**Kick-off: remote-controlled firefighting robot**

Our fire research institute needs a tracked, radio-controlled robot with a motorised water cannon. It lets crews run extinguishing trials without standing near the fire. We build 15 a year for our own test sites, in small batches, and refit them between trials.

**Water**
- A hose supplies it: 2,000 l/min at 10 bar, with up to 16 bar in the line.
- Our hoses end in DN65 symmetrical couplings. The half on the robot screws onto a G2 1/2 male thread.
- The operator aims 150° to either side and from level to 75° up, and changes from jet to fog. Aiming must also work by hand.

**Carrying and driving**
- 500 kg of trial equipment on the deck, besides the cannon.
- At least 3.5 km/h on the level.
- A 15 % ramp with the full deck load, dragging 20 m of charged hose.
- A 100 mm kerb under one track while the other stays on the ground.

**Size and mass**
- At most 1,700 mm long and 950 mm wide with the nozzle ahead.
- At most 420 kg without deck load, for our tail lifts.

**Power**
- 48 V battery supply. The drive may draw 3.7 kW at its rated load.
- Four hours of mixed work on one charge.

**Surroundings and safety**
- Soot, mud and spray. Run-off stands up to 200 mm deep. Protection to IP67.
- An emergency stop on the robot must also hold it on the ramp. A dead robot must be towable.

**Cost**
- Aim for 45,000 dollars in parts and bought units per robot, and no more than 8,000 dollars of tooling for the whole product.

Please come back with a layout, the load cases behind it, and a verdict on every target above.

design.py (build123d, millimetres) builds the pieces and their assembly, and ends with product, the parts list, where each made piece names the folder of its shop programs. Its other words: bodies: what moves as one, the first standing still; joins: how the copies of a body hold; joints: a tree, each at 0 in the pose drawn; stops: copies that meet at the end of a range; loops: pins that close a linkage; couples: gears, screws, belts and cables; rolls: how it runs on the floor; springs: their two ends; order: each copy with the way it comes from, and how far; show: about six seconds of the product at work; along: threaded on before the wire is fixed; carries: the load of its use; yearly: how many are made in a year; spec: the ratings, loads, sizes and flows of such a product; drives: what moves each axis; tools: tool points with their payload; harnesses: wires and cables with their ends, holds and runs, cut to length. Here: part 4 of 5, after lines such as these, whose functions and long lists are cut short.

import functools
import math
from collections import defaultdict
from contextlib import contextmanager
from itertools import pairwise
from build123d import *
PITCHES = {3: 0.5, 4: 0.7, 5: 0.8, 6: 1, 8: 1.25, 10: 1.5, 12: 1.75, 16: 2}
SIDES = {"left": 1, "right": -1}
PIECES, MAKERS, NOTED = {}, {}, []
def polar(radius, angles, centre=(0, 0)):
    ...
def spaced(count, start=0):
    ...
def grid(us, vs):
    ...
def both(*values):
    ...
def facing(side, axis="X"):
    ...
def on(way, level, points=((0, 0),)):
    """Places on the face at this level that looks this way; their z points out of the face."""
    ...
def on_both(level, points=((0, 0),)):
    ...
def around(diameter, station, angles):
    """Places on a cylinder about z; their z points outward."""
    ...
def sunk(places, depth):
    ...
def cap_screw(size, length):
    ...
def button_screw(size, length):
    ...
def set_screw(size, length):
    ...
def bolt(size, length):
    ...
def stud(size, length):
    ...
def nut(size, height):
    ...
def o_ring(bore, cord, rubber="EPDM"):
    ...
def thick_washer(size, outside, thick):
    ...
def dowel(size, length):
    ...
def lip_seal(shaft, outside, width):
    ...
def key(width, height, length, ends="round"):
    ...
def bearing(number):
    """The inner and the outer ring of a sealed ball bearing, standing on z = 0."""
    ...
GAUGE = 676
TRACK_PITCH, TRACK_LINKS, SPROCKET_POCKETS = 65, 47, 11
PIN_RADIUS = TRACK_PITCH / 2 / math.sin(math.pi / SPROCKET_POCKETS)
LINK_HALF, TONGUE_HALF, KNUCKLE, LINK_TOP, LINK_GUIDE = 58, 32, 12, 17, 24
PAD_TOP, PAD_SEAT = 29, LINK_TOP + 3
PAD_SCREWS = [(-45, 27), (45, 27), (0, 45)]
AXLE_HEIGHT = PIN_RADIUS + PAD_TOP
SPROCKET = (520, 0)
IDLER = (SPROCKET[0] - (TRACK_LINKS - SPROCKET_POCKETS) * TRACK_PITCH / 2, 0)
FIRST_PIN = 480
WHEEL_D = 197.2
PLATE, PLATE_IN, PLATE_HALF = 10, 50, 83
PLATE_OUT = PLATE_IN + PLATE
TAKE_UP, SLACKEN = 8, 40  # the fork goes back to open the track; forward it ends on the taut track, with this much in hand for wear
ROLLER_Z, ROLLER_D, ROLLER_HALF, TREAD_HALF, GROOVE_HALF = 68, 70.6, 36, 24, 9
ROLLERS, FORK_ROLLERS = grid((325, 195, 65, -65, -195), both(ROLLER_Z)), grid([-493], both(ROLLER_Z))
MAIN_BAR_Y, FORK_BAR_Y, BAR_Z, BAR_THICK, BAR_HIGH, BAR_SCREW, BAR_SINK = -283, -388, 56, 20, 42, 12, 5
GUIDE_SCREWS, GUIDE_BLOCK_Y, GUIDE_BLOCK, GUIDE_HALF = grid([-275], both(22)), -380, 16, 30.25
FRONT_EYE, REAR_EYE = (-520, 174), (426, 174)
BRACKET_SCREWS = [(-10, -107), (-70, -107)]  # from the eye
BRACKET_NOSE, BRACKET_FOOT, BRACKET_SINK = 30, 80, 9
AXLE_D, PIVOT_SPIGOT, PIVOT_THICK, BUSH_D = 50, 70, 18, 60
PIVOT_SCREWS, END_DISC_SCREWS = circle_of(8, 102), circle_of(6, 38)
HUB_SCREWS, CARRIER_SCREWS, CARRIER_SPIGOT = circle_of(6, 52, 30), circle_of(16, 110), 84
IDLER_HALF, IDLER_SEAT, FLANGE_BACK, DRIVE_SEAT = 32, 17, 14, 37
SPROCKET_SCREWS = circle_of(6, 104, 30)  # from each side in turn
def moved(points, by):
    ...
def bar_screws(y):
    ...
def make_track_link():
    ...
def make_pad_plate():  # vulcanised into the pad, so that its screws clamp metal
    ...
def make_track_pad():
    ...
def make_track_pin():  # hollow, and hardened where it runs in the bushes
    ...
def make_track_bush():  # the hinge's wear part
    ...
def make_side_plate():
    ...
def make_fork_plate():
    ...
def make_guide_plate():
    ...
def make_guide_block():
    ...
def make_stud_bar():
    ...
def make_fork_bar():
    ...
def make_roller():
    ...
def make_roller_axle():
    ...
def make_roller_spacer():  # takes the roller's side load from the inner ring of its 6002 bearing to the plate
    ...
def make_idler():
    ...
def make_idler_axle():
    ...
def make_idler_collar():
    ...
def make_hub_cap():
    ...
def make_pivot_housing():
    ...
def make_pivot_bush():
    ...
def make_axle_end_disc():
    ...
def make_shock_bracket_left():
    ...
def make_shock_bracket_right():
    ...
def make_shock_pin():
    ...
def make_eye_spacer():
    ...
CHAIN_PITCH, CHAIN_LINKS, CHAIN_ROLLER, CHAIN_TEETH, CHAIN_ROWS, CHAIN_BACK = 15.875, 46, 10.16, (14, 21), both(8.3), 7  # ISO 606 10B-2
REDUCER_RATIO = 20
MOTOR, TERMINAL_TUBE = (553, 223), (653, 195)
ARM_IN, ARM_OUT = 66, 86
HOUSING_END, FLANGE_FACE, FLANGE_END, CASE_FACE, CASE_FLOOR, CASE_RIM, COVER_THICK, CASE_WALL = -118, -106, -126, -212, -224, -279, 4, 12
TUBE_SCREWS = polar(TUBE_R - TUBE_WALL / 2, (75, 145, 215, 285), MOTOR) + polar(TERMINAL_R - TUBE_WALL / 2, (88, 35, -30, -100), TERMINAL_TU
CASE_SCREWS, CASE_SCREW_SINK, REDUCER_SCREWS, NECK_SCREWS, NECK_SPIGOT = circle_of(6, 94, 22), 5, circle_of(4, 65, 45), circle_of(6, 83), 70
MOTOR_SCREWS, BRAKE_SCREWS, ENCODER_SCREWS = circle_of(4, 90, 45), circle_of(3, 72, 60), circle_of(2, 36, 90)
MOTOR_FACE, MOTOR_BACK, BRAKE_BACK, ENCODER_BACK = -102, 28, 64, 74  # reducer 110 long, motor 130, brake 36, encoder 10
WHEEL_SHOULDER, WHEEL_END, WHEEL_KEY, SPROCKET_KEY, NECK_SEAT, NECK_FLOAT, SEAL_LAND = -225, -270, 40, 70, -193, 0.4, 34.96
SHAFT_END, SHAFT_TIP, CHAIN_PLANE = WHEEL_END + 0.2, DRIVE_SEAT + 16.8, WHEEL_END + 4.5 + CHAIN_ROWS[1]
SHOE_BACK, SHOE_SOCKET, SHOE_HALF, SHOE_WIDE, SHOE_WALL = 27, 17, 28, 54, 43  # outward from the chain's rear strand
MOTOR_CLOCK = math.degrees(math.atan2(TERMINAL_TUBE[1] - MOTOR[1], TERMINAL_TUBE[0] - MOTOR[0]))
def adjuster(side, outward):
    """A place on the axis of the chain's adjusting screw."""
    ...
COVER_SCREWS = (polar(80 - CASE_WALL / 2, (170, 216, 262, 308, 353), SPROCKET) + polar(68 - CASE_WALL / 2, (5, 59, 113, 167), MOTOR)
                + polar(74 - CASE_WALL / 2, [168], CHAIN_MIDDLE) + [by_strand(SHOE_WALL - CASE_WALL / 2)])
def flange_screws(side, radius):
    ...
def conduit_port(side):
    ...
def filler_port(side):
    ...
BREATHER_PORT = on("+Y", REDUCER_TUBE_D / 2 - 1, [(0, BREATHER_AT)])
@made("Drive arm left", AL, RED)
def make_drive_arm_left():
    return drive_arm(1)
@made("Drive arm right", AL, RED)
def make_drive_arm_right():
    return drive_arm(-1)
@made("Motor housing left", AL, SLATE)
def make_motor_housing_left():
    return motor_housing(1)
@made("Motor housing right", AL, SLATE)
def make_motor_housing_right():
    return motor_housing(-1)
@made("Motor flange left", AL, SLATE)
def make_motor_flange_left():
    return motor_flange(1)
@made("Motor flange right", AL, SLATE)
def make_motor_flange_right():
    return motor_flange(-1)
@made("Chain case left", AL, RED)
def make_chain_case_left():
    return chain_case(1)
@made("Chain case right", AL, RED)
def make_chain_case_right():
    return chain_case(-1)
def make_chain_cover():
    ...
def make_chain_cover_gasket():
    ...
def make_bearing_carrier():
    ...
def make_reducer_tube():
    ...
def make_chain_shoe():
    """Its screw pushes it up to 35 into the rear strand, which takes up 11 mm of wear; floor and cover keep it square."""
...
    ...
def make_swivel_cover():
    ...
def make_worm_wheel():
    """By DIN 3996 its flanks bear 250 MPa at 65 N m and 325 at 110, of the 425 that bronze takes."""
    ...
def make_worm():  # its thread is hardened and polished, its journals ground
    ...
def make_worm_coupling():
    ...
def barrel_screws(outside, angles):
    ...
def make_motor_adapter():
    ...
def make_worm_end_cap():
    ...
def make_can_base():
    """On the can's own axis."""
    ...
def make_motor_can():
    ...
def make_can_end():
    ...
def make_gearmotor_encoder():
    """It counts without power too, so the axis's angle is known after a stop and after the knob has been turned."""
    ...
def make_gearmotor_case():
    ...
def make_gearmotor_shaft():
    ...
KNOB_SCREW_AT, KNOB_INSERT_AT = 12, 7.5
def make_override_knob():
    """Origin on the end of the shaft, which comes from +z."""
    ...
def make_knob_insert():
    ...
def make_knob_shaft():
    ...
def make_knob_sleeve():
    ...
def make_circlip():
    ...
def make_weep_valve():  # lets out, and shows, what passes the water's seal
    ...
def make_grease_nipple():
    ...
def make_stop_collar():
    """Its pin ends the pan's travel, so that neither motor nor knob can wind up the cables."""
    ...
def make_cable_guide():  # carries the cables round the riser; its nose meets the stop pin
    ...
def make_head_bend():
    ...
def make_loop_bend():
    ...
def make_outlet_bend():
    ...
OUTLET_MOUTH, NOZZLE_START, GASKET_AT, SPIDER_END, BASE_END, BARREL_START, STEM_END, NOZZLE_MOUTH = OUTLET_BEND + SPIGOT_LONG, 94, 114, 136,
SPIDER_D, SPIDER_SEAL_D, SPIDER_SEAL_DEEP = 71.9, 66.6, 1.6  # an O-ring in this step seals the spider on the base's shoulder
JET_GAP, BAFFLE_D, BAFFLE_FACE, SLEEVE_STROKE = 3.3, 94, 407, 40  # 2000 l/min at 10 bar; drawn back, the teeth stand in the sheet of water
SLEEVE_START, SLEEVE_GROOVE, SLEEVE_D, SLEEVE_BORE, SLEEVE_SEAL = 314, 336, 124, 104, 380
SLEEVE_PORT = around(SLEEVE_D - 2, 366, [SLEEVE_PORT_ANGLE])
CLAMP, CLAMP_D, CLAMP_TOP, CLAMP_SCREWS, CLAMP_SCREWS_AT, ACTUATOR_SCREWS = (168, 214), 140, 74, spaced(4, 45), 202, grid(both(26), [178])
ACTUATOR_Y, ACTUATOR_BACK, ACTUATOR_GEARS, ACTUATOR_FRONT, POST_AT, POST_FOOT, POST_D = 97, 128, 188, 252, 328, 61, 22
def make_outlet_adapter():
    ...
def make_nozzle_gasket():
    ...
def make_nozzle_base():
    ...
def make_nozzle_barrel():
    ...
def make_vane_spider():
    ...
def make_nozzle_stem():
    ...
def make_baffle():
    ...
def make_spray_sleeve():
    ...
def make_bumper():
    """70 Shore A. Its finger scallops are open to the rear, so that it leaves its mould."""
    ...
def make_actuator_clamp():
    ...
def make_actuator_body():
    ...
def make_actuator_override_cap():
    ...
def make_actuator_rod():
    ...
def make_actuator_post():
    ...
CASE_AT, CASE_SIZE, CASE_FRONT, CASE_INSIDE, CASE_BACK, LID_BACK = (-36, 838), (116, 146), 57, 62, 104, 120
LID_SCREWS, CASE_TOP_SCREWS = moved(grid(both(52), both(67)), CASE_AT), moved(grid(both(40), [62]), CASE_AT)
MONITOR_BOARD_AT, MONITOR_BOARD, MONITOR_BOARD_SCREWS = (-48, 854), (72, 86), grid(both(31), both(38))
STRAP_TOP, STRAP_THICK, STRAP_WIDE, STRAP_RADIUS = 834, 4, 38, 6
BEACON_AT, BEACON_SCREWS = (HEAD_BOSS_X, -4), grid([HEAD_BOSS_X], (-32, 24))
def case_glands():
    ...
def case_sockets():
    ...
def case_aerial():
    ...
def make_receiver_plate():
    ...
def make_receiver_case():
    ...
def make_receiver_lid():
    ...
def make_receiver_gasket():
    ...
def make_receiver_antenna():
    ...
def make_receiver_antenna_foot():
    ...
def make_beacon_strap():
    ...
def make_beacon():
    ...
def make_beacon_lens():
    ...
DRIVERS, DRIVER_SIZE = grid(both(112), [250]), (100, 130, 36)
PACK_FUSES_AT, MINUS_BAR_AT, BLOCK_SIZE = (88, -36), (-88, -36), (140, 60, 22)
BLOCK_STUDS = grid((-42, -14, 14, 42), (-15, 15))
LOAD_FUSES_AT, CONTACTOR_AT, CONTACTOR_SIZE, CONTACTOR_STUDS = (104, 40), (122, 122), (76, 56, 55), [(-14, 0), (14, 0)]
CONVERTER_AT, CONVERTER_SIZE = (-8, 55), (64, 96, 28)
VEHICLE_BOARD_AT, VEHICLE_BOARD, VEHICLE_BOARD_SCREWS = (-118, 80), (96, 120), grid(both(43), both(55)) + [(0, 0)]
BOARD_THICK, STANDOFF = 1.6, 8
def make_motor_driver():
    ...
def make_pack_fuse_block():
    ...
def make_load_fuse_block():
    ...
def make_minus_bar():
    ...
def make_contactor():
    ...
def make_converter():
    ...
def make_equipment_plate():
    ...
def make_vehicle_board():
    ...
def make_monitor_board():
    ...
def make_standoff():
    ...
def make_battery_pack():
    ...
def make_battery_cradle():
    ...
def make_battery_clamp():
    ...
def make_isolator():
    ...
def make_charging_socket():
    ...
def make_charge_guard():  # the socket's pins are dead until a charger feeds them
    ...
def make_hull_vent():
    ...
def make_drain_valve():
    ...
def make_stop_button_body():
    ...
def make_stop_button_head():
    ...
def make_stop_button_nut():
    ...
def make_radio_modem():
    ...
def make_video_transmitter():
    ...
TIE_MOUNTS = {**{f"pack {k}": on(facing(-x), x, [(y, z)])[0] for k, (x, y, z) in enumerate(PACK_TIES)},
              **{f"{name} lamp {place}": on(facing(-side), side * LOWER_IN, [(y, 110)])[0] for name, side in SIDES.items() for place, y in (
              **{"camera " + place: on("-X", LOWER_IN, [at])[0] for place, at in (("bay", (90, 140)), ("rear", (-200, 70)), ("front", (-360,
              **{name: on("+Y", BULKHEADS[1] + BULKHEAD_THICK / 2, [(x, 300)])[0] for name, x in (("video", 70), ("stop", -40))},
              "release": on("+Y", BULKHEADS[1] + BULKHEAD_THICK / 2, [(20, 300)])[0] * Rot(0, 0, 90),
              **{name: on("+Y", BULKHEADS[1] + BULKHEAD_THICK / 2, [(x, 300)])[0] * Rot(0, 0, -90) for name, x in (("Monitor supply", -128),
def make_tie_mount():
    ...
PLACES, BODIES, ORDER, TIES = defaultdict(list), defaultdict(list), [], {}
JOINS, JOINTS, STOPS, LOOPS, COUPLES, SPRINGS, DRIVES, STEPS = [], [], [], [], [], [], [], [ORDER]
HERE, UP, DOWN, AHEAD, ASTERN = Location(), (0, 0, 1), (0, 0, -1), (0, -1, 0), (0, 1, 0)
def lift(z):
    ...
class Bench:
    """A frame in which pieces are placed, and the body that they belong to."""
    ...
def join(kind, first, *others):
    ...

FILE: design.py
def press_bearing(number, where, shaft, housing, travel):
    """shaft and housing: (bench, copy). The bearing comes along its own z."""
    inner, outer = bearing(number)
    rings = [shaft[0].place(inner, where), Bench(shaft[0].frame, housing[0].body).place(outer, where)]
    shaft[0].at(where).step(rings, UP, travel)
    join("press", rings[0], shaft[1])
    join("press", rings[1], housing[1])


HULL = Bench(Location((0, 0, AXLE_HEIGHT), (HULL_PITCH, 0, 0)), "hull")
MONITOR = HULL.at(Pos(*PAN_AXIS))
PAN = MONITOR.at(Rot(0, 0, PAN_ANGLE), "pan")
TILT = PAN.at(NOZZLE, "tilt")
UNITS = {name: Bench(Pos(side * GAUGE / 2, 0, AXLE_HEIGHT), name + " rock") for name, side in SIDES.items()}
SHOCKS = {"front": (-MOUNT_PIN, FRONT_EYE, 0), "rear": (MOUNT_PIN, REAR_EYE, REAR_EXTENSION)}


def upper_eye(end, rock=0):
    return (Rot(HULL_PITCH - rock, 0, 0) * Pos(0, MOUNT_AT[0] + SHOCKS[end][0], MOUNT_AT[1])).position


def shock_length(end, rock=0):
    return (upper_eye(end, rock) - Vector(0, *SHOCKS[end][1])).length - SHOCKS[end][2]


def rock_limit(length):
    """The angle at which the rear shock has this length."""
    angle = 0
    for _ in range(6):
        angle += (length - shock_length("rear", angle)) / (shock_length("rear", angle + 0.5) - shock_length("rear", angle - 0.5))
    return math.trunc(angle * 100) / 100


def fit_board(bench, board, screws):
    bench.screw(make_standoff, on("+Z", 0, screws), 8)
    bench.put(board, lift(STANDOFF), UP, 45)
    bench.screw(cap_screw(3, 6), on("+Z", STANDOFF + BOARD_THICK, screws))


def fit_rear_wall():
    hull = HULL
    hull.put(make_rear_wall)
    with hull.group("rear box", ASTERN, 30):
        hull.put(make_rear_box)
        button = hull.at(Pos(0, BOX_PORT_Y, BOX_TOP))
        head = button.at(body="stop button")
        parts = [button.place(make_stop_button_body), head.place(make_stop_button_head)]
        head.joint("slide", hull, DOWN, range=[0, 5], holds_by=parts)
        button.step(parts, UP, 50)
        button.put(make_stop_button_nut, HERE, DOWN, 60)
        hull.screw(make_conduit_gland, on("+Z", BOX_TOP, grid(both(-BOX_GLAND), [BOX_PORT_Y])), 15)
        hull.screw(make_whip_antenna, on("+Z", BOX_TOP, grid(both(-BOX_WHIP), [BOX_PORT_Y])), 30)
    hull.screw(cap_screw(5, 30), on("-Y", REAR_IN, BOX_SCREWS))
    for unit, at in (make_isolator, ISOLATOR_AT), (make_charging_socket, CHARGE_SOCKET_AT):
        hull.put(make_flange_gasket, on("+Y", HULL_REAR, [at]), ASTERN, 20)
        hull.put(unit, on("+Y", HULL_REAR + 1, [at]), ASTERN, 70)
        hull.screw(cap_screw(5, 30), on("-Y", REAR_IN, moved(FLANGE_SCREWS, at)))
    hull.screw(make_hull_vent, on("+Y", HULL_REAR, [VENT_AT]), 15)
    hull.put(make_charge_guard, on("-Y", REAR_IN, [CHARGE_GUARD_AT]), AHEAD, 30)
    hull.screw(cap_screw(4, 12), on("-Y", REAR_IN - 5, moved(feet(CHARGE_GUARD_SIZE), CHARGE_GUARD_AT)))
    for side, unit in (1, make_video_transmitter), (-1, make_radio_modem):
        wall = hull.at(on("-Y", REAR_IN, [(side * RADIO_AT[0], RADIO_AT[1])])[0])
        wall.put(unit, HERE, UP, 30)
        wall.screw(cap_screw(4, 10), on("+Z", 3, RADIO_SCREWS))


def fit_lower_hull():
    hull = HULL
    hull.put(make_floor)
    hull.put(make_lower_wall, [Pos(x, 0, 0) for x in both((WALL_IN + LOWER_IN) / 2)], UP, 30)
    with hull.group("rear wall", ASTERN, 60):
        fit_rear_wall()
    hull.screw(button_screw(6, 16), on("-Z", BELLY, floor_screws()))
    hull.screw(cap_screw(6, 30), on("+Y", HULL_REAR, TRANSOM_SCREWS))
    with hull.group("bow", AHEAD, 40):
        hull.put(make_bow_plate)
        hull.put(make_tow_doubler, HERE, ASTERN, 20)
        hull.put(make_tow_plate, HERE, AHEAD, 20)
        hull.screw(cap_screw(6, 35), on("-Y", BOW_FACE - TOW_THICK, TOW_SCREWS))
    hull.screw(button_screw(5, 16), on("-Z", BELLY, BELLY_SCREWS))
    hull.screw(make_drain_valve, on("-Z", BELLY, [DRAIN_AT]), 10)
    hull.screw(button_screw(6, 25), on_both(WALL_IN, BOW_SCREWS))
    with hull.group("equipment", UP, 320):
        hull.put(make_equipment_plate)
        units = [(make_motor_driver, DRIVER_SIZE, at) for at in DRIVERS[::-1]] + [
            (make_pack_fuse_block, BLOCK_SIZE, PACK_FUSES_AT), (make_minus_bar, BLOCK_SIZE, MINUS_BAR_AT), (make_load_fuse_block, BLOCK_SIZE, LOAD_FUSES_AT),
            (make_contactor, CONTACTOR_SIZE, CONTACTOR_AT), (make_converter, CONVERTER_SIZE, CONVERTER_AT)]
        for unit, size, at in units:
            hull.put(unit, Pos(*at, TRAY_TOP), UP, 80)
        hull.screw(cap_screw(4, 12), on("+Z", TRAY_TOP + 5, [p for _, size, at in units for p in moved(feet(size), at)]))
        fit_board(hull.at(Pos(*VEHICLE_BOARD_AT, TRAY_TOP)), make_vehicle_board, VEHICLE_BOARD_SCREWS)
    hull.put(make_battery_cradle, HERE, UP, 200)
    hull.screw(button_screw(6, 12), on("-Z", BELLY, TRAY_SCREWS))
    hull.screw(button_screw(6, 20), on("-Z", BELLY, CRADLE_SCREWS))


def on_feed(y):
    return on("+Y", y, [(0, INLET_Z)])[0]


def fit_upper_hull():
    hull = HULL
    for side, wall in (1, make_side_wall_left), (-1, make_side_wall_right):
        with hull.group(wall.title, (side, 0, 0), 30):
            join("press", hull.put(wall), *hull.screw(dowel(6, 16), on(facing(-side), side * (WALL_IN + 8), WALL_DOWELS)))
            hull.put(make_shock_mount, Location((side * HULL_HALF, *MOUNT_AT), (0, 0, 90 - 90 * side)), (side, 0, 0), 20)
            hull.screw(cap_screw(8, 35), on(facing(-side), side * WALL_IN, moved(grid(MOUNT_SCREWS, [0]), MOUNT_AT)))
    with hull.group("nose", AHEAD, 80):
        hull.put(make_nose)
        for part, y in (make_lamp_gasket, LAMP_FLOOR), (make_led_bar, LAMP_FLOOR - 1):
            hull.put(part, on("-Y", y, grid(both(LAMP_X), [LAMP_Z])), AHEAD, 40)
        hull.screw(cap_screw(4, 16), on("+Y", NOSE_HOLLOW, grid(both(LAMP_X - LAMP_SCREW, LAMP_X + LAMP_SCREW), [LAMP_Z])))
        eye = hull.at(on("-Y", NOSE_FACE, [(0, LAMP_Z)])[0])
        for part, z in (make_drive_camera, 0), (make_camera_window, 0), (o_ring(46, 2), 13.8), (make_camera_bezel, 0):
            eye.put(part, lift(z), UP, 50)
        eye.screw(cap_screw(3, 20), on("+Z", 15, CAMERA_SCREWS))
        hull.screw(make_eye_bolt, on("-Y", NOSE_FACE, grid(both(EYE_X), [LAMP_Z])), 20)
    hull.screw(cap_screw(6, 25), on_both(HULL_HALF - 7, LAP_SCREWS + NOSE_SCREWS + REAR_SCREWS))
    hull.screw(cap_screw(5, 20), on("+Y", BOW_BACK, LIP_SCREWS))
    with hull.group("feed pipe", path=[hull.way((0, REAR_IN - INLET_END - 55, 0)), hull.way((0, 0, 300))]):
        pipe = hull.put(make_feed_pipe)
        join("weld", pipe, hull.put(make_inlet_fitting, on_feed(INLET_END), ASTERN, 20), MONITOR.put(make_deck_fitting, HERE, UP, 20))  # TIG
        MONITOR.put(make_feed_gasket, lift(WELL_UNDER - 1), UP, 75)
        for z in 430, 440:
            MONITOR.put(o_ring(75, 3), lift(z), UP, 25)
    for part, z in (o_ring(76, 5), 3.1), (make_inlet_collar, 0):
        hull.put(part, on_feed(HULL_REAR + z), ASTERN, INLET_END - HULL_REAR + 5)
    hull.put(make_bulkhead, [Pos(0, y, 0) for y in BULKHEADS], UP, 420)
    hull.screw(button_screw(5, 20), on_both(WALL_IN, grid(BULKHEADS, BULKHEAD_SCREWS)))
    hull.screw(button_screw(5, 16), on("-Z", BELLY, grid(BULKHEAD_FEET, BULKHEADS)))
    for name, place in TIE_MOUNTS.items():
        TIES[name] = hull.at(place).put(make_tie_mount, path=[hull.at(place).way((0, 0, 15)), hull.way((0, 0, 320))])
        join("glue", TIES[name], "Bulkhead-2" if abs(place.position.X) < LOWER_IN - 1 else f"Lower wall-{1 + (place.position.X > 0)}")
    for side in SIDES.values():
        hull.put(make_pivot_plate, Rot(0, 0, 90 - 90 * side), (side, 0, 0), 30)
    hull.screw(cap_screw(8, 20), on_both(HULL_HALF - 10, PIVOT_PLATE_SCREWS))
    hull.put(make_rock_axle, HERE, (1, 0, 0), 700)
    hull.screw(set_screw(10, 16), on("-Z", 0.04 - AXLE_D / 2 - 16, grid(both((WALL_IN + HULL_HALF) / 2), [0])))
    hull.screw(make_thrust_ring, on_both(0), 170)


def fit_roller(carrier, name, at, way):
    fixed = carrier.at(on("+X", 0, [at])[0])
    wheel = fixed.at(body=name).joint("hinge", carrier)
    with carrier.group(name, way, 110):
        shell, axle = wheel.put(make_roller), fixed.put(make_roller_axle, HERE, UP, 100)
        for end in HERE, FLIP:
            press_bearing("6002", end * lift(ROLLER_HALF - 9), (fixed, axle), (wheel, shell), 25)
            fixed.at(end).put(make_roller_spacer, HERE, UP, 25)


def fit_bracket(bench, side, eye):
    bench.put(make_shock_bracket_left if side > 0 else make_shock_bracket_right, Pos(0, *eye), (side, 0, 0), 50)
    bench.screw(cap_screw(8, 20), on(facing(side), side * (BRACKET_FOOT - BRACKET_SINK), moved(BRACKET_SCREWS, eye)))


def plate_place(side):
    """The axle seats of both plates look inward."""
    return Location((side * (PLATE_IN + PLATE / 2), 0, 0), (0, 90 + 90 * side, 0))

def fit_fork(name, side, fork):
    out = (side, 0, 0)
    fork.put(make_fork_plate, plate_place(-side))
    fork.put(make_fork_bar, [Pos(0, FORK_BAR_Y, z) for z in both(BAR_Z)], out, 20)
    # Each jack screw is captive in its bar, between its head and two nuts that are jammed together on the bench. These and
    # its lock nut stand in the open gap between side plates and fork, where a spanner reaches them with the track on.
    jacks = []
    for k, place in enumerate(on("-Y", FORK_BAR_Y - BAR_THICK / 2 - 0.2, grid([0], both(BAR_Z))), 1):
        jack = fork.at(place, f"{name} jack screw {k}")
        screw = jack.put(bolt(16, 140), HERE, UP, 145)
        jack.put(nut(16, 8), lift(-BAR_THICK - 0.2) * FLIP, DOWN, 135)
        jack.put(nut(16, 14.8), lift(-BAR_THICK - 8.2) * FLIP, DOWN, 125)
        locker = jack.at(lift(FORK_BAR_Y - MAIN_BAR_Y - 0.2), f"{name} lock nut {k}")
        jacks.append((jack, screw, locker, locker.put(nut(16, 14.8), HERE, DOWN, 65)))
    for k, at in enumerate(FORK_ROLLERS):
        fit_roller(fork, f"{name} roller {len(ROLLERS) + k + 1}", at, out)
    hub = fork.at(on("+X", 0, [IDLER])[0])
    idler = hub.at(body=name + " idler").joint("hinge", fork)
    with fork.group(idler.body, out, 120):
        wheel, axle = idler.put(make_idler), hub.put(make_idler_axle, HERE, UP, 100)
        for end in HERE, FLIP:
            press_bearing("6205", end * lift(IDLER_SEAT), (hub, axle), (idler, wheel), 50)
            hub.at(end).put(make_idler_collar, HERE, UP, 35)
    plate = fork.put(make_fork_plate, plate_place(side), out, 20)
    fork.screw(cap_screw(6, 16), on_both(PLATE_OUT - BAR_SINK, bar_screws(FORK_BAR_Y)))
    fork.screw(button_screw(10, 20), on_both(PLATE_OUT, FORK_ROLLERS))
    fork.screw(make_hub_cap, on_both(PLATE_OUT, [IDLER]), 10)
    fork.screw(cap_screw(5, 25), on_both(PLATE_OUT + 4, moved(HUB_SCREWS, IDLER)))
    return jacks, plate


def track_pins(advance=0):
    """The pins' places once the track has run on by this much: they step round both wheels, one pitch apart."""
    run, turn = SPROCKET[0] - IDLER[0], math.pi * PIN_RADIUS

    def path(s):
        half, s = divmod(s, run + turn)
        y, z = (run / 2 - s, PIN_RADIUS) if s < run else polar(PIN_RADIUS, [90 + math.degrees((s - run) / PIN_RADIUS)], (-run / 2, 0))[0]
        return IDLER[0] + run / 2 + y * (-1) ** half, z * (-1) ** half

    def walk(pitch):
        stations = [SPROCKET[0] - FIRST_PIN + advance]
        for _ in range(TRACK_LINKS):
            s = stations[-1] + pitch
            for _ in range(4):
                s += pitch - math.dist(path(s), path(stations[-1]))
            stations.append(s)
        return stations
    first = walk(TRACK_PITCH)
    return [path(s) for s in walk(TRACK_PITCH + (2 * (run + turn) - first[-1] + first[0]) / TRACK_LINKS)]


LINKS = [Plane((0, *a), x_dir=(-1, 0, 0), z_dir=(0, b[1] - a[1], a[0] - b[0])).location for a, b in pairwise(track_pins())]
SEATED_LINK, IDLER_LINK, CLOSING_PIN = 41, 20, 18  # the link that has just run onto the sprocket, one that lies on the idler, and the pin that goes in last
LINK_BENDS, SEATED_TURN = (-5, 35), (-4, 143)  # what a hinge allows, outward and inward; how far the seated link rides on the sprocket
PITCHES_DRIVEN = 4


def link_bend(pins, k):
    """The angle by which the track turns inward at this pin."""
    return (bearing_of(pins[k + 1], pins[k]) - bearing_of(pins[k], pins[(k - 1) % TRACK_LINKS]) + 180) % 360 - 180


def bearing_of(spot, centre):
    return math.degrees(math.atan2(spot[1] - centre[1], spot[0] - centre[0]))


BENDING_PINS = sorted({k for pins in (track_pins(), track_pins(PITCHES_DRIVEN * TRACK_PITCH)) for k in range(TRACK_LINKS) if link_bend(pins, k) > 0.01})


def link_body(k):
    return f"link {max((pin for pin in BENDING_PINS if pin <= k), default=BENDING_PINS[-1]) + 1}"


TRACK_HINGES = [(k - 1, k, k) if CLOSING_PIN < k <= SEATED_LINK else (k, k - 1, k) for k in BENDING_PINS if k != CLOSING_PIN]  # link, its neighbour, their pin


def sprocket_clock():
    """The keyway points at a pocket that holds a horn, and the chain wheel's teeth lie between the chain's rollers."""
    horn = max(((link * Pos(0, TRACK_PITCH / 2, 0)).position for link in LINKS), key=lambda p: p.Y)
    roller, tooth = bearing_of(chain_pins()[0], SPROCKET), 360 / CHAIN_TEETH[1]
    return min(spaced(SPROCKET_POCKETS, bearing_of((horn.Y, horn.Z), SPROCKET)), key=lambda a: abs((a - roller + tooth / 2) % tooth - tooth / 2))


def fit_track_frame(name, side, unit):
    out, inward = (side, 0, 0), (-side, 0, 0)
    hub = unit.at(on(facing(side), 0, [SPROCKET])[0])
    shaft = hub.at(Rot(0, 0, side * sprocket_clock()), name + " track").joint("hinge", unit, (0, 0, side))
    unit.put(make_side_plate, plate_place(-side))
    with unit.group(name + " sprocket", out, 230):
        spindle = shaft.put(make_drive_shaft)
        shaft.put(key(12, 8, SPROCKET_KEY), Pos(15, 0, 0), (1, 0, 0), 15)
        with shaft.group(name + " sprocket wheel", UP, 95):
            shaft.put(make_track_sprocket)
            for end in HERE, FLIP:
                shaft.at(end).put(make_sprocket_flange, HERE, UP, 10)
                shaft.at(end).screw(button_screw(8, 20), on("+Z", FLANGE_BACK, SPROCKET_SCREWS[::2]))
        # the outer bearing locates the shaft; the screw in the shaft's end clamps it and the sprocket against the collar
        press_bearing("6207", lift(DRIVE_SEAT), (shaft, spindle), (hub, hub.put(make_bearing_carrier, HERE, UP, 50)), 50)
        shaft.put(make_shaft_washer, lift(DRIVE_SEAT + 17), UP, 10)
        shaft.screw(button_screw(8, 16), on("+Z", DRIVE_SEAT + 21))
        with hub.group(name + " dirt seal", DOWN, 245):
            join("press", hub.put(make_bearing_carrier, FLIP), hub.put(lip_seal(45, 72, 8), FLIP * lift(DRIVE_SEAT), DOWN, 20))
    neck = hub.put(make_drive_neck, HERE, DOWN, 220)
    hub.screw(cap_screw(5, 30), on("-Z", -70, CARRIER_SCREWS[::2]))
    floating = [bench.place(part, lift(NECK_SEAT - 14)) for bench, part in zip((shaft, hub), bearing("6007"))]
    hub.step(floating, DOWN, 80)
    join("press", floating[0], spindle)
    join("press", hub.put(lip_seal(35, 62, 7), lift(NECK_SEAT - 14 - NECK_FLOAT - 7), DOWN, 70), neck)
    for k, at in enumerate(ROLLERS):
        fit_roller(unit, f"{name} roller {k + 1}", at, out)
    bars = unit.put(make_stud_bar, [Pos(0, MAIN_BAR_Y, z) for z in both(BAR_Z)], out, 110)
    unit.put(make_side_plate, plate_place(side), out, 20)
    unit.screw(button_screw(10, 20), on_both(PLATE_OUT, ROLLERS))
    unit.screw(cap_screw(6, 16), on_both(PLATE_OUT - BAR_SINK, bar_screws(MAIN_BAR_Y)))
    for face in on_both(PLATE_OUT):
        boss = unit.at(face)
        join("press", boss.put(make_pivot_housing, HERE, UP, 15), boss.put(make_pivot_bush, HERE, UP, 30))
        boss.screw(cap_screw(5, 20), on("+Z", PIVOT_THICK - 6, PIVOT_SCREWS))
    fork = unit.at(body=name + " tensioner")
    with unit.group(name + " fork", AHEAD, 80):
        jacks, plate = fit_fork(name, side, fork)
        block = unit.put(make_guide_block, Pos(0, GUIDE_BLOCK_Y, 0), ASTERN, 170)
    for turn in HERE, Rot(0, 180, 0):
        unit.at(turn).put(make_guide_plate, HERE, (1, 0, 0), 15)
    unit.screw(cap_screw(6, 16), on_both(PLATE_OUT + 6, GUIDE_SCREWS + [(GUIDE_BLOCK_Y, z) for _, z in GUIDE_SCREWS]))
    per_degree = PITCHES[16] / 360
    back_off = {locker.body: round(SLACKEN / per_degree) for _, _, locker, _ in jacks}
    free_thread = MAIN_BAR_Y - FORK_BAR_Y - BAR_THICK - 8 - 2 * 14.8
    for (jack, screw, locker, lock_nut), bar in zip(jacks, bars):
        locker.joint("screw", jack.joint("hinge", fork), pitch=PITCHES[16], range=[0, round(free_thread / per_degree)], holds_by=[lock_nut, bar])
        COUPLES.append({"follows": jack.body, "drive": fork.body, "ratio": 1 / per_degree, "between": [screw, bar]})  # the two are turned in step
    fork.at(Pos(0, GUIDE_BLOCK_Y, 0)).joint("slide", unit, AHEAD, range=[-SLACKEN, 0], after={**back_off, unit.body: 0}, holds_by=[lock_nut, bar])
    STOPS.append({"joint": fork.body, "at": -SLACKEN, "between": [plate, block]})
    return shaft, fork


def fit_track(name, side, unit):
    """Each link carries a pin and a pad, and is hinged to the next; the last pin closes the ring."""
    links = [unit.at(place, f"{name} {link_body(k)}") for k, place in enumerate(LINKS)]
    blocks = []
    for k, link in enumerate(links, 1):
        with link.group(f"{name} link {k}", UP, 60):
            blocks.append(link.put(make_track_link))
            join("press", blocks[-1], *link.screw(make_track_bush, on_both(TONGUE_HALF, [(TRACK_PITCH, 0)]), 55))
    pins = [link.place(make_track_pin, Rot(0, 90, 0)) for link in links]
    unit.step(pins, (side, 0, 0), 125)
    for k, (link, block, pin) in enumerate(zip(links, blocks, pins), 1):
        join("press", pin, block)
        link.screw(button_screw(10, 12), on_both(LINK_HALF))
        with link.group(f"{name} shoe {k}", UP, 20):
            insert = link.put(make_pad_plate)
            join("overmould", link.put(make_track_pad, HERE, UP, 10), insert)
        link.screw(button_screw(4, 10), on("+Z", PAD_SEAT, PAD_SCREWS))
    unit.at(Pos(0, *SPROCKET), links[SEATED_LINK].body).joint("hinge", unit, (1, 0, 0), range=list(SEATED_TURN), limp=True)
    drawn = track_pins()
    for k, held_by, pin in TRACK_HINGES:
        swing = [round(bend - link_bend(drawn, pin), 2) for bend in LINK_BENDS]
        links[pin].at(body=links[k].body).joint("hinge", links[held_by], (held_by - k, 0, 0), range=swing, limp=True)
    LOOPS.append({"between": [links[CLOSING_PIN - 1].body, links[CLOSING_PIN].body], "at": links[CLOSING_PIN].point(), "axis": [1, 0, 0]})
    STOPS.append({"joint": name + " tensioner", "at": 0, "between": [f"Idler-{len(PLACES['Idler'])}", blocks[IDLER_LINK]]})


def drive_ahead(pitches, seconds, steps=16):
    """Driving, in so many steps a pitch: the links run round with their sprocket, and turn the idler and the rollers."""
    drawn = before = track_pins()
    turn = 0
    for step in range(1, pitches * steps + 1):
        advance = step * TRACK_PITCH / steps
        pins = track_pins(advance)
        rearmost = pins.index(max(pins))
        turn += bearing_of(pins[rearmost], SPROCKET) - bearing_of(before[rearmost], SPROCKET)
        before = pins
        angles = {link_body(k): link_bend(pins, pin) - link_bend(drawn, pin) for k, _, pin in TRACK_HINGES}
        angles["rock"] = angles["tensioner"] = 0  # on level ground, with the tensioner locked
        angles[link_body(SEATED_LINK)] = angles["idler"] = turn
        angles.update({f"roller {k + 1}": math.degrees(2 * advance / ROLLER_D) for k in range(len(ROLLERS + FORK_ROLLERS))})
        moves = {f"{name} {joint}": round(angle, 4) for name in SIDES for joint, angle in angles.items()}
        yield {"move": {"roll": round(math.radians(turn) * WHEEL_D / 2, 3), **moves}, "seconds": seconds / pitches / steps, "steady": True}

def fit_drive(name, side, unit, shaft):
    out, inward = (side, 0, 0), (-side, 0, 0)
    arm, housing, flange, case = [MAKERS[f"{part} {name}"] for part in ("Drive arm", "Motor housing", "Motor flange", "Chain case")]
    floor = functools.partial(on, facing(-side), side * CASE_FLOOR)
    axis = unit.at(on(facing(side), 0, [MOTOR])[0])
    stator = axis.at(Rot(0, 0, side * MOTOR_CLOCK))
    top_roller = max(chain_pins(), key=lambda p: p[1])
    pinion = axis.at(Rot(0, 0, side * bearing_of(top_roller, MOTOR)), name + " reducer").joint("hinge", unit, (0, 0, side))
    rotor = axis.at(body=name + " rotor").joint("hinge", unit, (0, 0, side))
    unit.put(case, HERE, inward, 70)
    unit.screw(cap_screw(6, 25), floor(moved(NECK_SCREWS, SPROCKET)))
    upright = axis.at(Rot(0, 0, 90 - 90 * side))
    upright.put(make_reducer_tube, HERE, UP, 20)
    upright.screw(make_filler_plug, BREATHER_PORT, 15)
    with unit.group(name + " motor housing", out, 220):
        unit.put(housing)
        unit.put(flange, HERE, inward, 20)
        unit.screw(button_screw(5, 16), flange_screws(side, 68))
        unit.screw(make_conduit_gland, conduit_port(side), 15)
    unit.screw(cap_screw(6, 100), sunk(floor(moved(CASE_SCREWS, MOTOR)), CASE_SCREW_SINK))
    with unit.group(name + " gearmotor", out, 340):
        gears = [axis.place(make_reducer_housing), pinion.place(make_reducer_output), rotor.place(make_reducer_sun)]
        axis.step(gears)
        motor = [stator.place(make_motor_stator), rotor.place(make_motor_rotor)]
        axis.step(motor, UP, 30)
        stator.screw(cap_screw(5, 16), on("-Z", MOTOR_FACE - 8, MOTOR_SCREWS))
        axis.step([stator.place(make_brake_body), rotor.place(make_brake_disc)], UP, 50)
        stator.screw(cap_screw(4, 40), on("+Z", BRAKE_BACK - 4, BRAKE_SCREWS))
        stator.put(make_motor_encoder, HERE, UP, 15)
        stator.screw(cap_screw(3, 12), on("+Z", ENCODER_BACK - 4, ENCODER_SCREWS))
    unit.screw(cap_screw(6, 25), floor(moved(REDUCER_SCREWS, MOTOR)))
    unit.put(arm, HERE, out, 30)
    unit.screw(cap_screw(5, 25), on(facing(side), side * (ARM_OUT - 5), TUBE_SCREWS))
    unit.screw(cap_screw(5, 45), on(facing(side), side * (ARM_OUT - 5), moved(CARRIER_SCREWS, SPROCKET)))
    for turn in 0, 180:
        shaft.at(Rot(0, 0, turn)).put(key(8, 7, WHEEL_KEY, "square"), Pos(11, 0, SHAFT_END + WHEEL_KEY / 2), (1, 0, 0), 10)
    wheels = [pinion.put(make_small_chain_wheel, HERE, DOWN, 60), shaft.put(make_large_chain_wheel, HERE, DOWN, 60)]
    for bench in pinion, shaft:
        bench.put(make_shaft_washer, on("-Z", WHEEL_END), DOWN, 20)
        bench.screw(button_screw(8, 16), on("-Z", WHEEL_END - 4))
    chain = unit.put(make_drive_chain, Pos(side * CHAIN_PLANE, 0, 0), in_place="wound")  # laid round both wheels and closed with its connecting link
    unit.put(make_chain_shoe, adjuster(side, 0), inward, 60)
    with unit.at(adjuster(side, 0)).group(name + " chain adjuster", UP, 30):
        unit.put(bolt(10, 70), adjuster(side, SHOE_SOCKET + 70))
        unit.at(adjuster(side, SHOE_WALL)).put(nut(10, 8.4), HERE, DOWN, 40)
    unit.put(make_chain_cover_gasket, Pos(side * (CASE_RIM - 0.5), 0, 0), inward, 15)
    unit.put(make_chain_cover, Pos(side * (CASE_RIM - 1 - COVER_THICK / 2), 0, 0), inward, 15)
    unit.screw(button_screw(5, 16), on(facing(-side), side * (CASE_RIM - 1 - COVER_THICK), COVER_SCREWS))
    unit.screw(make_filler_plug, filler_port(side), 15)
    COUPLES.extend([{"follows": pinion.body, "drive": shaft.body, "between": wheels, "belt": chain},
                    {"follows": rotor.body, "drive": pinion.body, "ratio": REDUCER_RATIO, "between": [gears[2], gears[1]], "unit": True}])
    DRIVES.append({"joint": shaft.body, "by": motor, "rated": 150, "peak": 280, "speed": 600, "brake": True})


def fit_shock(name, side, end, carrier):
    _, eye, extension = SHOCKS[end]
    top, length = upper_eye(end), shock_length(end)
    upper = UNITS[name].at(Plane(top, x_dir=(1, 0, 0), z_dir=Vector(0, *eye) - top).location, f"{name} {end} shock").joint("hinge", HULL, (1, 0, 0))
    body, stroke = upper.at(lift(extension)), (SHOCK_SHORTEST, SHOCK_LONGEST) if extension else (CAP_FLOOR - PISTON_CROWN, BORE_END - PISTON)
    rod = body.at(lift(length), f"{name} {end} shock rod").joint("slide", body, range=[round(at - length, 2) for at in stroke])
    with HULL.group(body.body, UP, 90):
        tube = body.put(make_shock_body)
        body.put(o_ring(17.5, 2.5, "NBR"), lift(190.3), UP, 15)
        if extension:
            with rod.group(rod.body, DOWN, 280):
                piston, rebound = rod.put(make_shock_rod), rod.put(make_rebound_stop, HERE, UP, 205)
        else:
            rod.put(make_shock_rod, HERE, DOWN, 280)
        body.put(o_ring(46, 3, "NBR"), lift(CAP_FLOOR + 1.2), DOWN, 10)
        body.put(make_shock_cap, HERE, DOWN, 25)
        body.put(make_preload_ring, HERE, UP, 200)
        body.screw(set_screw(4, 10), around(RING_THREAD + 20, RING_AT + 5, [0]))
        spring = body.put(MAKERS[end.capitalize() + " spring"], lift(SPRING_START), UP, 200)
        if extension:
            buffer = rod.put(make_bump_stop, HERE, UP, 100)
            join("press", piston, buffer, rebound)
            STOPS.extend({"joint": UNITS[name].body, "at": rock_limit(at), "between": [part, tube]} for part, at in ((rebound, SHOCK_LONGEST), (buffer, SHOCK_SHORTEST)))
        rod.put(make_spring_seat, HERE, UP, 60)
        with rod.group(rod.body + " end", UP, 40):
            rod.step([rod.place(make_rod_end_body, FLIP), rod.at(body=carrier.body).place(make_rod_end_ball)])
            rod.put(nut(12, 6), lift(-27), DOWN, 35)
        if extension:
            body.put(make_shock_extension, HERE, DOWN, 25)
        with upper.group(upper.body + " end", DOWN, 25):
            upper.step([upper.place(make_rod_end_body), upper.at(body="hull").place(make_rod_end_ball)])
            upper.put(nut(12, 6), lift(CAP_START - 6), UP, 35)
    HULL.screw(cap_screw(12, 80), on(facing(side), side * (HULL_HALF + MOUNT_OUT - 16), moved([(SHOCKS[end][0], 0)], MOUNT_AT)))
    pin = carrier.at(on(facing(side), 0, [eye])[0])
    carrier.put(make_eye_spacer, on(facing(-side), 0, [eye]), UP, 40)
    pin.put(make_shock_pin, HERE, UP, 90)
    pin.put(make_eye_spacer, HERE, UP, 55)
    fit_bracket(carrier, side, eye)
    LOOPS.append({"between": [rod.body, carrier.body], "at": rod.point(), "axis": [1, 0, 0]})
    SPRINGS.append({"copy": spring, "from": [body.body, body.point(0, 0, SPRING_START)], "to": [rod.body, rod.point(0, 0, SPRING_SEAT)]})


def fit_track_unit(name, side):
    """The front shock ties rock and tensioner together: the unit rocks with its tensioner locked, and is tensioned standing level."""
    unit = UNITS[name].joint("hinge", HULL, (1, 0, 0), range=[rock_limit(SHOCK_LONGEST), rock_limit(SHOCK_SHORTEST)], after={name + " tensioner": 0})
    with unit.group(name + " track unit", (side, 0, 0), 380):
        shaft, fork = fit_track_frame(name, side, unit)
        fit_track(name, side, unit)
        fit_drive(name, side, unit, shaft)
        fit_bracket(fork, -side, FRONT_EYE)
        fit_bracket(unit, -side, REAR_EYE)
    HULL.screw(make_axle_end_disc, on(facing(side), side * AXLE_HALF), 15)
    HULL.screw(button_screw(5, 16), on(facing(side), side * (AXLE_HALF + 7), END_DISC_SCREWS))
    fit_shock(name, side, "front", fork)
    fit_shock(name, side, "rear", unit)


def fit_deck():
    hull = HULL
    hull.put(make_deck_gasket, lift(WALL_TOP), UP, 130)
    hull.put(make_deck, HERE, UP, 90)
    hull.screw(cap_screw(5, 30), on("+Z", DECK_SCREW_SEAT, deck_screws()))
    MONITOR.screw(cap_screw(6, 25), on("+Z", WELL_FLOOR, FEED_SCREWS))
    inlet = hull.at(on_feed(HULL_REAR))
    inlet.screw(thick_washer(6, 17, 3), on("+Z", 12, INLET_SCREWS), 20)
    inlet.screw(cap_screw(6, 25), on("+Z", 15, INLET_SCREWS))
    inlet.screw(set_screw(8, 12), around(FEED_D + 24, COLLAR_LOCK, spaced(3, 30)))
    hull.put(make_hose_coupling, on_feed(INLET_END), ASTERN, 30)
    MONITOR.put(o_ring(172, 3), lift(WELL_FLOOR + 1.2), UP, 60)
    MONITOR.put(make_pedestal, HERE, UP, 60)
    MONITOR.screw(button_screw(8, 25), on("+Z", PEDESTAL_SEAT, PEDESTAL_SCREWS))
    hull.put(make_connector_plate_gasket, lift(DECK_TOP), UP, 20)
    with hull.group("connector plate", UP, 20):
        hull.put(make_connector_plate, lift(DECK_TOP + 1))
        hull.screw(make_cable_gland_m16, on("+Z", DECK_TOP + 1 + PANEL_THICK, PANEL_GLANDS), 15)
        join("press", *[hull.screw(part, on("+Z", DECK_TOP + 1 + PANEL_THICK, RELEASE_SOCKET), 15)[0] for part in (make_signal_socket_m12, make_socket_cap)])
    hull.screw(button_screw(5, 16), on("+Z", DECK_TOP + 1 + PANEL_THICK, PANEL_SCREWS))


def lock(bench, mouth, aside=None):
    """Set screws through a socket into the dimples of its spigot."""
    bench.screw(set_screw(6, 10), lock_places(mouth, SPIGOT - 2 * LOCK_DEPTH + 20), 20, aside)


def seal_socket(bench, mouth):
    bench.at(mouth).put(o_ring(79, 3), lift(1.85 - SPIGOT_LONG), UP, 30)


def worm_line(toward):
    """In a swivel: z along the worm toward its motor."""
    return Plane((0, WORM_Y, 0), x_dir=UP, z_dir=(toward, 0, 0)).location


def fit_swivel(axis, inner, spindle, outer, toward, bend, bend_place):
    """inner and outer: the benches of spindle and housing. toward: the motor's side. bend: what is welded to the housing."""
    inner.put(o_ring(82, 2.5, "NBR"), lift(COVER_SEAL), UP, 90)
    cover = outer.put(make_swivel_cover, HERE, UP, 100)
    # The water pushes spindle and housing apart with 4.5 kN at 10 bar and 7.3 at 16; the lower four-point bearing takes it
    press_bearing("four-point", lift(LOWER_RACE), (inner, spindle), (outer, cover), 85)
    inner.put(key(10, 6, 28), Pos(36.5, 0, -6), (1, 0, 0), 15)
    wheel = inner.put(make_worm_wheel, HERE, UP, 75)
    rings = [bench.place(part, lift(UPPER_RACE)) for bench, part in zip((inner, outer), bearing("four-point"))]
    inner.step(rings, UP, 40)
    inner.put(make_circlip, lift(UPPER_RACE + 10.05), UP, 25)
    inner.put(o_ring(72, 2.5), lift(SPINDLE_SEAL), UP, 15)
    join("press", rings[0], spindle)
    with outer.group(axis + " weldment", UP, 90):
        housing = outer.put(make_swivel_housing)
        pipe = PAN.place(bend, bend_place)
        outer.step([pipe], UP, 20)
        join("weld", housing, pipe)  # TIG, all round
    join("press", rings[1], housing)
    outer.screw(make_weep_valve, WEEP_PORT, 10)
    outer.screw(make_grease_nipple, GREASE_PORT, 10)
    if axis == "pan":
        with outer.group("cable guide", ASTERN, 30):
            outer.put(make_cable_guide)
            outer.screw(make_split_gland_m20, on("-Z", GUIDE_TOP - GUIDE_THICK, GUIDE_GLANDS), 10)
    for x, y in SWIVEL_SCREWS:
        more = GUIDE_THICK * (axis == "pan" and (x, y) in SWIVEL_SCREWS[1:3])
        outer.screw(cap_screw(5, 25 + more), on("-Z", GUIDE_TOP - more, [(x, y)]), 26 + more, (2 * x, 2 * y, 0) if axis == "tilt" else None)
    line = outer.at(worm_line(toward))
    tooth = (outer.frame.inverse() * inner.frame * Pos(1, 0, 0)).position
    past = (bearing_of((tooth.X, tooth.Y), (0, 0)) - 90) * WHEEL_TEETH
    worm = line.at(Rot(0, 0, toward * (90 + past)), axis + " worm").joint("hinge", outer)
    screw = worm.put(make_worm, HERE, UP, 180, lead=WORM_LEAD, at=worm.point())
    for end in HERE, FLIP:
        press_bearing("7201", end * lift(WORM_RACE), (worm, screw), (outer, housing), 45)
    worm.put(key(4, 4, 10), Pos(3.5, 0, WORM_KEY), (1, 0, 0), 8)
    worm.put(make_worm_coupling, HERE, UP, 25)
    join("press", line.at(FLIP).put(make_worm_end_cap, HERE, UP, 50), line.put(lip_seal(12, 19, 5), lift(-WORM_SEAL[1]), DOWN, 30))
    into_dimples = barrel_screws(BARREL_SPIGOT - 2 * BARREL_LOCK_DEPTH + 16, (0, 180))
    line.at(FLIP).screw(set_screw(6, 8), into_dimples)
    with line.group(axis + " motor", UP, 40):
        line.put(make_motor_adapter)
        line.put(make_can_base, Pos(*CAN_OFFSET), UP, 10)
        line.screw(cap_screw(4, 20), on("+Z", CAN_FACE - 8, ADAPTER_SCREWS))
        motor = [line.place(make_gearmotor_case), worm.place(make_gearmotor_shaft)]
        line.step([*motor, line.place(make_gearmotor_encoder)], UP, 30)
        line.screw(cap_screw(5, 30), on("-Z", ADAPTER_END, GEARMOTOR_SCREWS))
        line.screw(make_long_gland_m12, on("-Z", ADAPTER_END, [CAN_GLAND]), 10)
        join("glue", line.put(make_motor_can, Pos(*CAN_OFFSET), UP, 210), line.put(make_can_end, Pos(*CAN_OFFSET), UP, 20))
    line.screw(set_screw(6, 8), into_dimples)
    COUPLES.append({"follows": worm.body, "drive": axis, "ratio": WHEEL_TEETH, "between": [screw, wheel]})
    DRIVES.append({"joint": axis, "by": motor, "rated": 65, "peak": 110, "speed": 12})
    return worm


def fit_knob(worm, tail):
    if tail == KNOB_SHAFT_END:
        worm.put(make_knob_shaft, HERE, DOWN, 130)
        worm.screw(set_screw(5, 6), [p for z in both(7) for p in around(22, WORM_FREE_END + z, [0])])
    with worm.group(worm.body + " knob", DOWN, 25):
        knob = worm.put(make_override_knob, lift(tail))
        join("press", *worm.screw(make_knob_insert, around(2 * KNOB_INSERT_AT, tail + KNOB_SCREW_AT, [0]), 40), knob)
    worm.screw(set_screw(5, 10), around(30, tail + KNOB_SCREW_AT, [0]), 30)


def fit_nozzle():
    tilt, sleeve = TILT, TILT.at(body="spray")
    tilt.put(make_nozzle_base)
    tilt.put(o_ring(68, 2), lift(SPIDER_END - SPIDER_SEAL_DEEP / 2), DOWN, 50)
    with tilt.group("nozzle stem", DOWN, 275):
        tilt.put(make_vane_spider)
        tilt.put(make_nozzle_stem, HERE, UP, 10)
        tilt.screw(button_screw(10, 40), on("-Z", GASKET_AT + 2))
    tilt.put(make_nozzle_gasket, HERE, DOWN, 30)
    tilt.put(make_actuator_clamp, HERE, UP, 110)
    tilt.screw(button_screw(6, 12), around(CLAMP_D + 4.02, CLAMP_SCREWS_AT, CLAMP_SCREWS))
    tilt.put(o_ring(93, 3), lift(BARREL_START + 1.2), UP, 30)
    tilt.put(make_nozzle_barrel, HERE, UP, 150)
    tilt.put(o_ring(99, 3), lift(SLEEVE_SEAL), UP, 20)
    tilt.put(make_baffle, HERE, UP, 55)
    with tilt.group("spray sleeve", UP, 130):
        join("press", sleeve.put(make_spray_sleeve), sleeve.put(make_bumper, HERE, DOWN, 140))  # stretched on
        sleeve.screw(cap_screw(6, 8), SLEEVE_PORT)
    sleeve.put(make_actuator_post, on("+Y", POST_FOOT, [(0, POST_AT)]), ASTERN, 30)
    actuator = [tilt.place(make_actuator_body), sleeve.place(make_actuator_rod)]
    tilt.step([*actuator, tilt.place(make_actuator_override_cap)], ASTERN, 30)
    tilt.screw(cap_screw(5, 12), on("+Y", CLAMP_TOP + 5, ACTUATOR_SCREWS))
    sleeve.screw(cap_screw(8, 50), on("+Y", ACTUATOR_Y + 7, [(0, POST_AT)]))
    sleeve.at(lift(POST_AT)).joint("slide", tilt, range=[-SLEEVE_STROKE, 0])
    DRIVES.append({"joint": "spray", "by": actuator, "rated": 1500, "peak": 1500, "speed": 8})


MONITOR_BOARD_PLACE = on("+Y", CASE_INSIDE, [MONITOR_BOARD_AT])[0]


def fit_receiver():
    pan = PAN
    with pan.group("beacon", UP, 100):
        pan.put(make_beacon_strap)
        pan.step([pan.place(part, Pos(*BEACON_AT, STRAP_TOP)) for part in (make_beacon, make_beacon_lens)], UP, 20)
        pan.screw(button_screw(5, 12), on("-Z", STRAP_TOP - STRAP_THICK, BEACON_SCREWS))
    pan.screw(cap_screw(6, 12), on("-Y", -HEAD_BOSS - STRAP_THICK, BOSS_SCREWS))
    with pan.group("receiver", ASTERN, 30):
        pan.put(make_receiver_case)
        pan.put(make_receiver_plate, HERE, AHEAD, 10)
        pan.screw(button_screw(4, 10), on("-Y", HEAD_BOSS, CASE_TOP_SCREWS))
        for part, place in zip((make_power_socket_m12, make_signal_socket_m12), case_sockets()):
            pan.screw(part, [place], 10)
        pan.step([pan.place(part, case_aerial()[0]) for part in (make_receiver_antenna_foot, make_receiver_antenna)], UP, 10)
    pan.screw(button_screw(6, 20), on("+Y", CASE_INSIDE, BOSS_SCREWS))
    pan.screw(make_cable_gland_m12, case_glands(), 10)
    fit_board(pan.at(MONITOR_BOARD_PLACE), make_monitor_board, MONITOR_BOARD_SCREWS)


def fit_monitor():
    riser, pan_housing, tilt_housing = MONITOR.at(lift(PAN_PLANE)), PAN.at(lift(PAN_PLANE)), PAN.at(TILT_SWIVEL)
    side_mouth, front_mouth = line_ends(outlet_line())
    spindle = TILT.at(side_mouth * lift(SWIVEL_COVER + 2 - SWIVEL_FOOT))
    # The controller reads both angles from the absolute encoders. It lowers the nozzle no further than parallel to the deck, and beyond
    # 40 degrees of pan it keeps it 25 degrees up: the robot then stands 1.5 times the jet of 10 bar, but that of 16 bar only just.
    # Straight ahead, a level jet of 16 bar tips it, until the inlet valve and the side legs are in.
    pan_range = [limit - PAN_ANGLE for limit in both(PAN_LIMIT)]
    pan_housing.joint("hinge", HULL, range=pan_range)
    spindle.joint("hinge", PAN, range=[limit - TILT_ANGLE for limit in TILT_LIMITS])
    MONITOR.put(o_ring(83, 3), lift(451.2), UP, 15)
    MONITOR.put(make_base_flange, HERE, UP, 20)
    MONITOR.screw(bolt(16, 45), on("+Z", FLANGE_TOP, FLANGE_BOLTS))
    MONITOR.put(o_ring(93, 3), lift(485.2), UP, 35)
    with riser.group("pan swivel", UP, 35):
        column = riser.put(make_riser)
        with riser.group("stop collar", UP, 140):
            collar, pin = riser.put(make_stop_collar), riser.put(dowel(STOP_PIN_D, 16), Pos(0, -STOP_PIN_R, COLLAR_TOP - 11), UP, 15)
            join("press", collar, pin)
        riser.screw(set_screw(6, 12), around(86 - 2 * LOCK_DEPTH + 24, COLLAR_LOCK_AT, COLLAR_LOCKS))
        STOPS.extend({"joint": "pan", "at": at, "between": ["Cable guide-1", pin]} for at in pan_range)
        fit_knob(fit_swivel("pan", riser, column, pan_housing, -1, make_head_bend, HERE), WORM_FREE_END)
    MONITOR.screw(set_screw(6, 12), around(114, RISER_LOCK_AT, RISER_LOCKS))
    head = PAN.at(HEAD_JOINT)
    head.put(o_ring(70, 3), lift(-JOINT_SEAL_DEEP / 2), UP, 10)
    with head.group("tilt swivel", UP, 20):
        tilt_worm = fit_swivel("tilt", spindle, spindle.put(make_tilt_spindle), tilt_housing, 1, make_loop_bend, LOOP)
    for spot in JOINT_SCREWS:
        head.screw(cap_screw(4, 30), on("-Z", -HEAD_FLANGE, [spot]), 31)
        head.screw(nut(4, 3.2), on("+Z", LOOP_FLANGE, [spot]), 8.5)
    tilt_worm.put(make_knob_sleeve, path=[tilt_worm.way((0, 0, -17)), PAN.way((0, 0, -16)), PAN.way((0, 40, 0)), PAN.way((-80, 0, 0))])
    with TILT.group("outlet", (1, 0, 0), 30):
        TILT.put(make_outlet_bend)
        for mouth in side_mouth, front_mouth:
            seal_socket(TILT, mouth)
        TILT.put(make_outlet_adapter, HERE, UP, 30)
        lock(TILT, front_mouth)
    lock(TILT, side_mouth)
    with TILT.group("nozzle", UP, 30):
        fit_nozzle()
    fit_receiver()
    PAN.put(make_receiver_gasket, HERE, ASTERN, 20)
    PAN.put(make_receiver_lid, HERE, ASTERN, 20)
    PAN.screw(cap_screw(4, 20), on("+Y", LID_BACK - 4, LID_SCREWS), 70)
    fit_knob(tilt_worm, KNOB_SHAFT_END)


def fit_batteries():
    hull, top = HULL, FLOOR + PACK_SIZE[2]
    hull.screw(stud(10, 300), on("+Z", FLOOR + 300.5, [(0, HATCH_Y)]), 20)
    hull.put(make_battery_pack, [Location((x, y, FLOOR), (0, 0, 0 if x > 0 else 180)) for x, y in PACKS], UP, 390)
    hull.put(make_battery_clamp, Pos(0, HATCH_Y, top), UP, 110)
    hull.screw(nut(10, 5), on("+Z", top + 6, [(0, HATCH_Y)]), 25)
    hull.screw(nut(10, 8.4), on("+Z", top + 11, [(0, HATCH_Y)]), 25)
    hull.put(make_hatch_gasket, lift(DECK_TOP), UP, 20)
    hull.put(make_hatch, lift(DECK_TOP + 1), UP, 20)
    hull.screw(button_screw(5, 16), on("+Z", DECK_TOP + 1 + HATCH_THICK, HATCH_SCREWS))
    camera = hull.at(Pos(*ACTION_CAMERA_AT, SIDE_POCKET_FLOOR))
    camera.step([camera.place(make_action_camera), camera.place(make_action_camera_door)], UP, 50)
    for y in both(18):
        camera.screw(cap_screw(4, 12), on("+Z", 4, [(0, y)]), 35, (80, 0, 0))


fit_lower_hull()
fit_upper_hull()
for side_name, side_sign in SIDES.items():
    fit_track_unit(side_name, side_sign)
fit_deck()
fit_batteries()
fit_monitor()

# ================================================================ WIRING
# 48 V, about 82 A with the drivers' supply capped at 1.85 kW a side: four packs, fused 30 A each -> isolator -> contactor -> 50 A fuses -> the two motor drivers.
# Charging, 30 A: socket in the rear wall -> diode and 40 A fuse -> the packs' side of the isolator, which may be off.
# 24 V, 10 A: converter, fused 10 A ahead of the contactor -> vehicle board -> 3 A fuse: lamps, radios, stop chain;
#   -> relay and 7 A fuse -> a loop round the riser -> plug on the receiver case -> monitor board. 3.3 V, 0.5 A: a regulator on each board.
# Track motors, their Hall sensors, encoders and brakes: the motor driver of that side, through the grey conduit.
# To tow a dead robot, 24 V from outside at the capped socket of the connector plate lifts both brakes.
# Pan and tilt motors with their absolute encoders on the CAN bus, nozzle actuator, beacon: monitor board J4, J3, J5, J6.
# Stop button: vehicle board J6. One contact drops contactor and relay, the other the drivers' safe torque off; the brakes fall in.
HARNESSES = []

FREE_LENGTHS = {
    "Pack lead 1": [280, 105, 295, 145], "Pack lead 2": [230, 105, 320, 135], "Pack lead 3": [230, 105, 165, 320], "Pack lead 4": [225, 105, 115, 290],
    "Isolator feed": [530], "Contactor feed": [305], "Charge plus": [210], "Charge feed": [180], "Charge minus": [480], "Brake release": [215, 85, 185, 240],
    "Drive feed": [94], "Converter feed": [115], "Converter input": [33, 240, 115],
    "Converter output": [130], "Contactor coil": [300], "Left driver plus": [320], "Left driver minus": [310], "Left driver bus": [480],
    "Left motor": [130, 470, 195, 135, 140, 140, 150], "Right driver plus": [345], "Right driver minus": [260], "Right driver bus": [205],
    "Right motor": [130, 470, 195, 135, 150, 140, 140], "Stop button": [320, 230], "Left lamp": [605, 200, 290], "Video transmitter": [365, 195],
    "Left aerial": [100], "Right lamp": [290, 200, 290], "Radio modem": [325], "Right aerial": [100], "Drive camera": [295, 325, 165, 380],
    "Monitor supply": [290, 130, 660, 120], "Monitor bus": [290, 135, 600, 115], "Monitor supply tail": [90], "Monitor bus tail": [95], "Receiver aerial": [75],
    "Pan lead": [95, 77, 17, 65], "Tilt lead": [95, 390, 17, 65], "Spray lead": [480, 17, 55], "Beacon lead": [180, 17, 50],
}
HEAVY, FEEDER, PHASE = "25 mm2 silicone", "10 mm2 silicone", "6 mm2 silicone"
LEFT, RIGHT = (1, 0, 0), (-1, 0, 0)


def harness(name, after, ends, holds, runs, **conductors):
    """Runs name their ends, holds and points; the free lengths between them come from the cut list."""
    lengths = iter(FREE_LENGTHS.get(name, ()))

    def measured(via):
        return [item for stop in via[:-1] for item in ([stop, next(lengths, 0)] if isinstance(stop, str) else [stop])] + via[-1:]
    HARNESSES.append({"name": name, "after": after, "ends": ends, "holds": holds, **conductors,
                      "runs": [{**run, "via": measured(run["via"])} if isinstance(run, dict) else measured(run) for run in runs]})


def end(bench, copy, by, at, out, **more):
    return {"on": copy, "by": by, "at": bench.point(*at), "out": bench.way(out), **more}


def lug(copy, unit_at, size, stud_at, out):
    return end(HULL, copy, "ring M6", (*moved([stud_at], unit_at)[0], TRAY_TOP + size[2] + 4), out, row=HULL.way(UP))


def block_lug(name, column, row, out=None):
    """A ring terminal on a block's stud; row 0 is the front one."""
    at = {"Pack fuse block": PACK_FUSES_AT, "Minus bar": MINUS_BAR_AT, "Load fuse block": LOAD_FUSES_AT}[name]
    return lug(name + "-1", at, BLOCK_SIZE, BLOCK_STUDS[2 * column + row], out or (0, 2 * row - 1, 0))


def socket(board, ref, **more):
    return {"board": board + " board-1", "ref": ref, "keyed": "label and lead length", **more}


def seated(copy):
    name, _, number = copy.rpartition("-")
    return Bench(PLACES[name][int(number) - 1], None)


def through(copy, way=UP):
    return {"by": copy, "at": seated(copy).point(0, 0, 8), "along": seated(copy).way(way)}


def tie(name, along=1, beside=0):
    return {"tie": TIES[name], "at": seated(TIES[name]).point(0, beside, 11), "along": seated(TIES[name]).way((along, 0, 0))}


def loose(bench, at, along, **more):
    return {"at": bench.point(*at), "along": bench.way(along), **more}


def cable(kind, start, finish, cores, **more):
    """cores: (net, colour, amps), on like pins at both ends."""
    return {"kind": kind, "from": start, "to": finish, "cores": [[net, str(k), str(k), colour, amps] for k, (net, colour, amps) in enumerate(cores, 1)], **more}


def tails(start, finish, cores, size="0.34 mm2"):
    return [[net, f"{start}.{k}", f"{finish}.{k}", f"{size} {colour}", amps] for k, (net, colour, amps) in enumerate(cores, 1)]


def link(name, net, size, amps, start, finish, *points, after="Bulkhead-2"):
    colour = "black" if net == "0V" else "red"
    harness(name, after, {"a": start, "b": finish}, {}, [["a", *[HULL.point(*p) for p in points], "b"]], wires=[[net, "a.1", "b.1", f"{size} {colour}", amps]])
